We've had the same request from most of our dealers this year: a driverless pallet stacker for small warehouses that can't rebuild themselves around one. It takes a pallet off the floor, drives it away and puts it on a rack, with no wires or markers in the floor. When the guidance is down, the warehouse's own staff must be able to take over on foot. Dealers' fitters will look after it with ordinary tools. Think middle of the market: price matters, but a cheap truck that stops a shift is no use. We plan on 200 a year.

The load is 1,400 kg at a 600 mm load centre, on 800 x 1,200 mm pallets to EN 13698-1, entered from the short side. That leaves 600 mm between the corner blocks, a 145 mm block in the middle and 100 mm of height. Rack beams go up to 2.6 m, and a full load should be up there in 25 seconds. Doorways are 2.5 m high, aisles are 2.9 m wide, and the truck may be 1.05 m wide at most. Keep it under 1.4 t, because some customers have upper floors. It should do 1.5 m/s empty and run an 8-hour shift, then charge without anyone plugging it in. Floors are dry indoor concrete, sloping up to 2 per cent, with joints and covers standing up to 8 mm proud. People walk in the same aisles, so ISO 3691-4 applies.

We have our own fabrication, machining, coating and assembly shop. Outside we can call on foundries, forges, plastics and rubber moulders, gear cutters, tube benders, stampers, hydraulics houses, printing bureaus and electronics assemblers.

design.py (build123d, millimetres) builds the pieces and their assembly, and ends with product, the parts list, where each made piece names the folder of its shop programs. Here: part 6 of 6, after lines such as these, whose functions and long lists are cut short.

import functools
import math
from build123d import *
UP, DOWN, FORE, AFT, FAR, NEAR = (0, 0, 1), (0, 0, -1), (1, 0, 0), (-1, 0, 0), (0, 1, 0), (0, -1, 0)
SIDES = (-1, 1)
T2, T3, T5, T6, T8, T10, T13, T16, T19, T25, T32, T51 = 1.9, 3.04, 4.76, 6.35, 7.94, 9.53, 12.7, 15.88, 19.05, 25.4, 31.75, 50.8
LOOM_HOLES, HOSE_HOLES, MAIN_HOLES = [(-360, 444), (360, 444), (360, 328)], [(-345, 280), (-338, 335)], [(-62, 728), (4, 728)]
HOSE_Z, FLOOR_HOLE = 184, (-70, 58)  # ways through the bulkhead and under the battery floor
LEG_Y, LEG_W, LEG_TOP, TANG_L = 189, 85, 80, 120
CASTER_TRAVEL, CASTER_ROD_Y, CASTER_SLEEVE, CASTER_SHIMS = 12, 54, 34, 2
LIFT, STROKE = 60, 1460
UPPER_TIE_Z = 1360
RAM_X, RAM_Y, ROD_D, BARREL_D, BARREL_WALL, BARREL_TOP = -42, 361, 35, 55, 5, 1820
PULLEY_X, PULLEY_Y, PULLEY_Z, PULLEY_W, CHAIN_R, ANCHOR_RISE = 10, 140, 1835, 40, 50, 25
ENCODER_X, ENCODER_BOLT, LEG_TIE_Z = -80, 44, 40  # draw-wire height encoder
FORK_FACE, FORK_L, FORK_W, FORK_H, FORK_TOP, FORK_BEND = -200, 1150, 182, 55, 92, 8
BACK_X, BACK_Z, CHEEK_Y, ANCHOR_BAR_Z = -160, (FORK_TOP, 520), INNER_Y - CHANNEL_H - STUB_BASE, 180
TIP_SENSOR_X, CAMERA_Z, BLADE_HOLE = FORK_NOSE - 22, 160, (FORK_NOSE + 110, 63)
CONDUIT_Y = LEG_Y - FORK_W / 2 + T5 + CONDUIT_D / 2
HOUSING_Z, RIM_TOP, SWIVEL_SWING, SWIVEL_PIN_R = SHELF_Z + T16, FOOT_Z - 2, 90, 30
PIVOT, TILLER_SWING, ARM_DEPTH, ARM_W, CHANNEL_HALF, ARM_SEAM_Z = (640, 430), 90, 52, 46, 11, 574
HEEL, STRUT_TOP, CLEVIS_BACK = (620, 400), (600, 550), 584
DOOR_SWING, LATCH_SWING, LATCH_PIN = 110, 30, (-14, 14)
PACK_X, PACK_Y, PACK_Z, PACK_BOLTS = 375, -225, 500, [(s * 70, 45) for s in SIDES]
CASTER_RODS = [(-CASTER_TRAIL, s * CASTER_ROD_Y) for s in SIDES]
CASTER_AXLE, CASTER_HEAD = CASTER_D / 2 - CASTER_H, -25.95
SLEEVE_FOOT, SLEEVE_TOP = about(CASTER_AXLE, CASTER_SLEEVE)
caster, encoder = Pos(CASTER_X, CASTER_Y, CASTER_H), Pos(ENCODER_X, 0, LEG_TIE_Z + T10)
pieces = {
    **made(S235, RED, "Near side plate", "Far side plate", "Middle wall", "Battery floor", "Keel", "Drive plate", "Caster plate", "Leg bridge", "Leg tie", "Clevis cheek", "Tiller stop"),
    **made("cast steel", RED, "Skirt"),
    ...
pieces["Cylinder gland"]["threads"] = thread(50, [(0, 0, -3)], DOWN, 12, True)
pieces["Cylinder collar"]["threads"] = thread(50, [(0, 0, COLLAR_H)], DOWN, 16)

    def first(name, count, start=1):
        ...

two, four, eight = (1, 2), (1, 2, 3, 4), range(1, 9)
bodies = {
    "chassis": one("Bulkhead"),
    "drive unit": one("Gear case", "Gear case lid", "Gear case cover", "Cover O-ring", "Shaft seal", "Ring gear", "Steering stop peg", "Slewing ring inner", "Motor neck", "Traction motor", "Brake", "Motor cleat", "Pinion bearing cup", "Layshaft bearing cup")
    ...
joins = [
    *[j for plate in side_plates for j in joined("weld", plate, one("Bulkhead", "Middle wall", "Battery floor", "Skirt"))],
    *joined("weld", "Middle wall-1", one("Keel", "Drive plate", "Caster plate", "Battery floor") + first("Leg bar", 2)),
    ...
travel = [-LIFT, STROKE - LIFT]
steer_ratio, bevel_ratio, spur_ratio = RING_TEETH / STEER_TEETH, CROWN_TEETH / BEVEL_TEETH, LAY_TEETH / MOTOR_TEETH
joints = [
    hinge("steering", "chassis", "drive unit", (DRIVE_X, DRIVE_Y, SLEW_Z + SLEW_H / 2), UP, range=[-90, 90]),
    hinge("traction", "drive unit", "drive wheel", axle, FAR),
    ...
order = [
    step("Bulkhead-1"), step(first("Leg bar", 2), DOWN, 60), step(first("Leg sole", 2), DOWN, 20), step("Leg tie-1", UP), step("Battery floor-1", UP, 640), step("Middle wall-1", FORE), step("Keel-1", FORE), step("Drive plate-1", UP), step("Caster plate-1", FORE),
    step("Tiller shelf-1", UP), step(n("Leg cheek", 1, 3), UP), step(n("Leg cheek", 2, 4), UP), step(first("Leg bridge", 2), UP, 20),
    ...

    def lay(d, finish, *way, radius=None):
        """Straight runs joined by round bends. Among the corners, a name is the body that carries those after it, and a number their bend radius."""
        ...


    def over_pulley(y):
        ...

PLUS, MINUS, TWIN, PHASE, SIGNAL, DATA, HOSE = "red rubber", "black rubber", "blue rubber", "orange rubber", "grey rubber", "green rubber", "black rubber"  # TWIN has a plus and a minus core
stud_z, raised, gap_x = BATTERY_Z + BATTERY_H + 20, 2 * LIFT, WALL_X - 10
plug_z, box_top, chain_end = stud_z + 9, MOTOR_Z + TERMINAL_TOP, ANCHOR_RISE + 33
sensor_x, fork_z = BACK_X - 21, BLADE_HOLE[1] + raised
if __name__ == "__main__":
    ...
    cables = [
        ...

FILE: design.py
        *[lay(4, SIGNAL, "carriage", (sensor_x, s * 40, CAMERA_Z - 26 + raised), (sensor_x, s * 40, fork_z + 36), (sensor_x, s * CONDUIT_Y, fork_z + 36), (sensor_x, s * CONDUIT_Y, fork_z),
              (BLADE_HOLE[0], s * CONDUIT_Y, fork_z), (BLADE_HOLE[0], s * (LEG_Y - 40), fork_z), (TIP_SENSOR_X + 60, s * LEG_Y, fork_z + 4), (TIP_SENSOR_X + 22, s * LEG_Y, fork_z + 4), radius=12.5) for s in SIDES],
        lay(1, "steel", (encoder * Pos(0, 0, 104)).position, "carriage", (ENCODER_X, 0, ANCHOR_BAR_Z - 14 + raised)),  # the draw wire measures the forks themselves
        *[lay(15, "blackened steel", (PULLEY_X + CHAIN_R, s * PULLEY_Y, UPPER_TIE_Z + T25 + chain_end), *over_pulley(s * PULLEY_Y), "carriage", (PULLEY_X - CHAIN_R, s * PULLEY_Y, ANCHOR_BAR_Z + T19 + chain_end + raised))
          for s in SIDES],  # BL534 leaf chains, drawn round
        lay(12, HOSE, (RAM_X + 24, -RAM_Y, HOSE_Z), (60, -RAM_Y, HOSE_Z), (105, -352, HOSE_HOLES[0][1]), (220, *HOSE_HOLES[0]), (PACK_X + 20, *HOSE_HOLES[0]), (PACK_X + 20, -345, PACK_Z), (PACK_X + 20, PACK_Y - 76, PACK_Z)),
        lay(12, HOSE, (RAM_X + 24, RAM_Y, HOSE_Z), (55, RAM_Y, HOSE_Z), (105, RAM_Y, 260), (gap_x, RAM_Y, 260), (gap_x, -352, HOSE_HOLES[1][1]), (PACK_X - 28, -352, HOSE_HOLES[1][1]), (PACK_X - 35, -345, PACK_Z), (PACK_X - 35, PACK_Y - 76, PACK_Z)),
    ]

    product = {
        "name": "Autonomous pallet forklift (driverless tiller stacker)",
        "yearly": 200,
        "pieces": pieces,
        "bodies": bodies,
        "joins": joins,
        "joints": joints,
        "stops": [{"joint": "tiller", "at": 0, "between": ["Tiller arm-1", "Tiller stop pin-1"]}, {"joint": "tiller", "at": TILLER_SWING, "between": ["Tiller arm-1", "Tiller stop-1"]},
                  *[{"joint": "tiller swivel", "at": s * SWIVEL_SWING, "between": ["Swivel stop pin-1", "Swivel housing-1"]} for s in SIDES],
                  {"joint": "lift", "at": travel[0], "between": ["Piston-1", "Cylinder base-1"]}, {"joint": "lift", "at": travel[1], "between": ["Piston-1", "Cylinder gland-1"]},
                  *[{"joint": "caster spring", "at": end, "between": ["Caster slide-1", "Caster fork-1"]} for end in (0, CASTER_TRAVEL)],
                  {"joint": "door", "at": DOOR_SWING, "between": ["Door-1", "Hinge leaf-1"]}],
        "followers": [*[{"joint": f"plunger pin {k}", "between": [f"Plunger pin-{k}", "Swivel shaft-1"], "toward": -1} for k in two],
                      *[{"joint": f"latch ejector {k}", "between": [f"Latch ejector-{k}", f"Latch keeper-{k}"], "toward": 1} for k in two]],
        "springs": [{"copy": f"Caster spring-{k}", "from": ["caster fork", list((caster * Pos(*p, CASTER_HEAD)).position)], "to": ["caster slide", list((caster * Pos(*p, SLEEVE_TOP)).position)]} for k, p in zip(two, CASTER_RODS)],
        "loops": [{"between": ["gas spring rod", "tiller"], "at": [HEEL[0], 0, HEEL[1]], "axis": FAR}],
        "couples": [
            {"follows": "layshaft", "drive": "traction", "ratio": -bevel_ratio, "between": ["Bevel pinion-1", "Crown wheel-1"], "unit": True},
            {"follows": "traction rotor", "drive": "layshaft", "ratio": -spur_ratio, "between": ["Motor pinion-1", "Layshaft gear-1"]},
            {"follows": "steering pinion", "drive": "steering", "ratio": -steer_ratio, "between": ["Steering pinion-1", "Ring gear-1"]},
            {"follows": "encoder pinion", "drive": "steering", "ratio": -steer_ratio, "between": ["Steering pinion-2", "Ring gear-1"]},
            {"follows": "forks", "drive": "lift", "ratio": 1, "cable": True},
        ],
        "drives": [
            {"joint": "traction", "by": ["Traction motor-1", "Traction rotor-1"], "rated": 165, "peak": 400, "speed": 750, "brake": True},
            {"joint": "steering", "by": ["Steering motor-1", "Steering motor shaft-1"], "rated": 120, "peak": 250, "speed": 63},
            {"joint": "lift", "by": ["Cylinder barrel-1", "Piston rod-1"], "rated": 34500, "peak": 38400, "speed": 80, "brake": True},  # two 35 mm rams at 180 and 200 bar; the check valve holds them in place of a brake
        ],
        "tools": [{"on": "Fork shell-1", "at": [FORK_FACE - 600, -LEG_Y, FORK_TOP + 2 * LIFT], "payload_kg": 700}, {"on": "Fork shell-2", "at": [FORK_FACE - 600, LEG_Y, FORK_TOP + 2 * LIFT], "payload_kg": 700}],
        "carries": [{"on": first("Fork shell", 2), "newtons": 13734}],
        "rolls": {"along": FORE, "wheels": [["traction", "Drive tyre-1"], ["caster wheel", "Caster wheel-1"], *[[f"load wheel {k}", f"Load wheel-{k}"] for k in four]], "driven_by": "traction"},
        "cables": cables,
        "order": order,
        "show": [{"move": {"lift": -LIFT}, "seconds": 0.5}, {"move": {"traction": -300}, "seconds": 1.2}, {"move": {"lift": 900}, "seconds": 1.6}, {"move": {"lift": 0}, "seconds": 1.2},
                 {"move": {"traction": 0}, "seconds": 1}, {"move": {"steering": 60, "tiller swivel": 45, "tiller": 50}, "seconds": 0.8}, {"move": {"steering": 0, "tiller swivel": 0, "tiller": 0}, "seconds": 0.7}],
        "spec": {"size": [2170, 920, 2190], "grams": 1200000, "volts": 24, "watts": 600, "run_hours": 8, "use": "vehicle",
                 "loads": [{"in": copy, "bar": 200} for copy in first("Cylinder barrel", 2)]},
    }
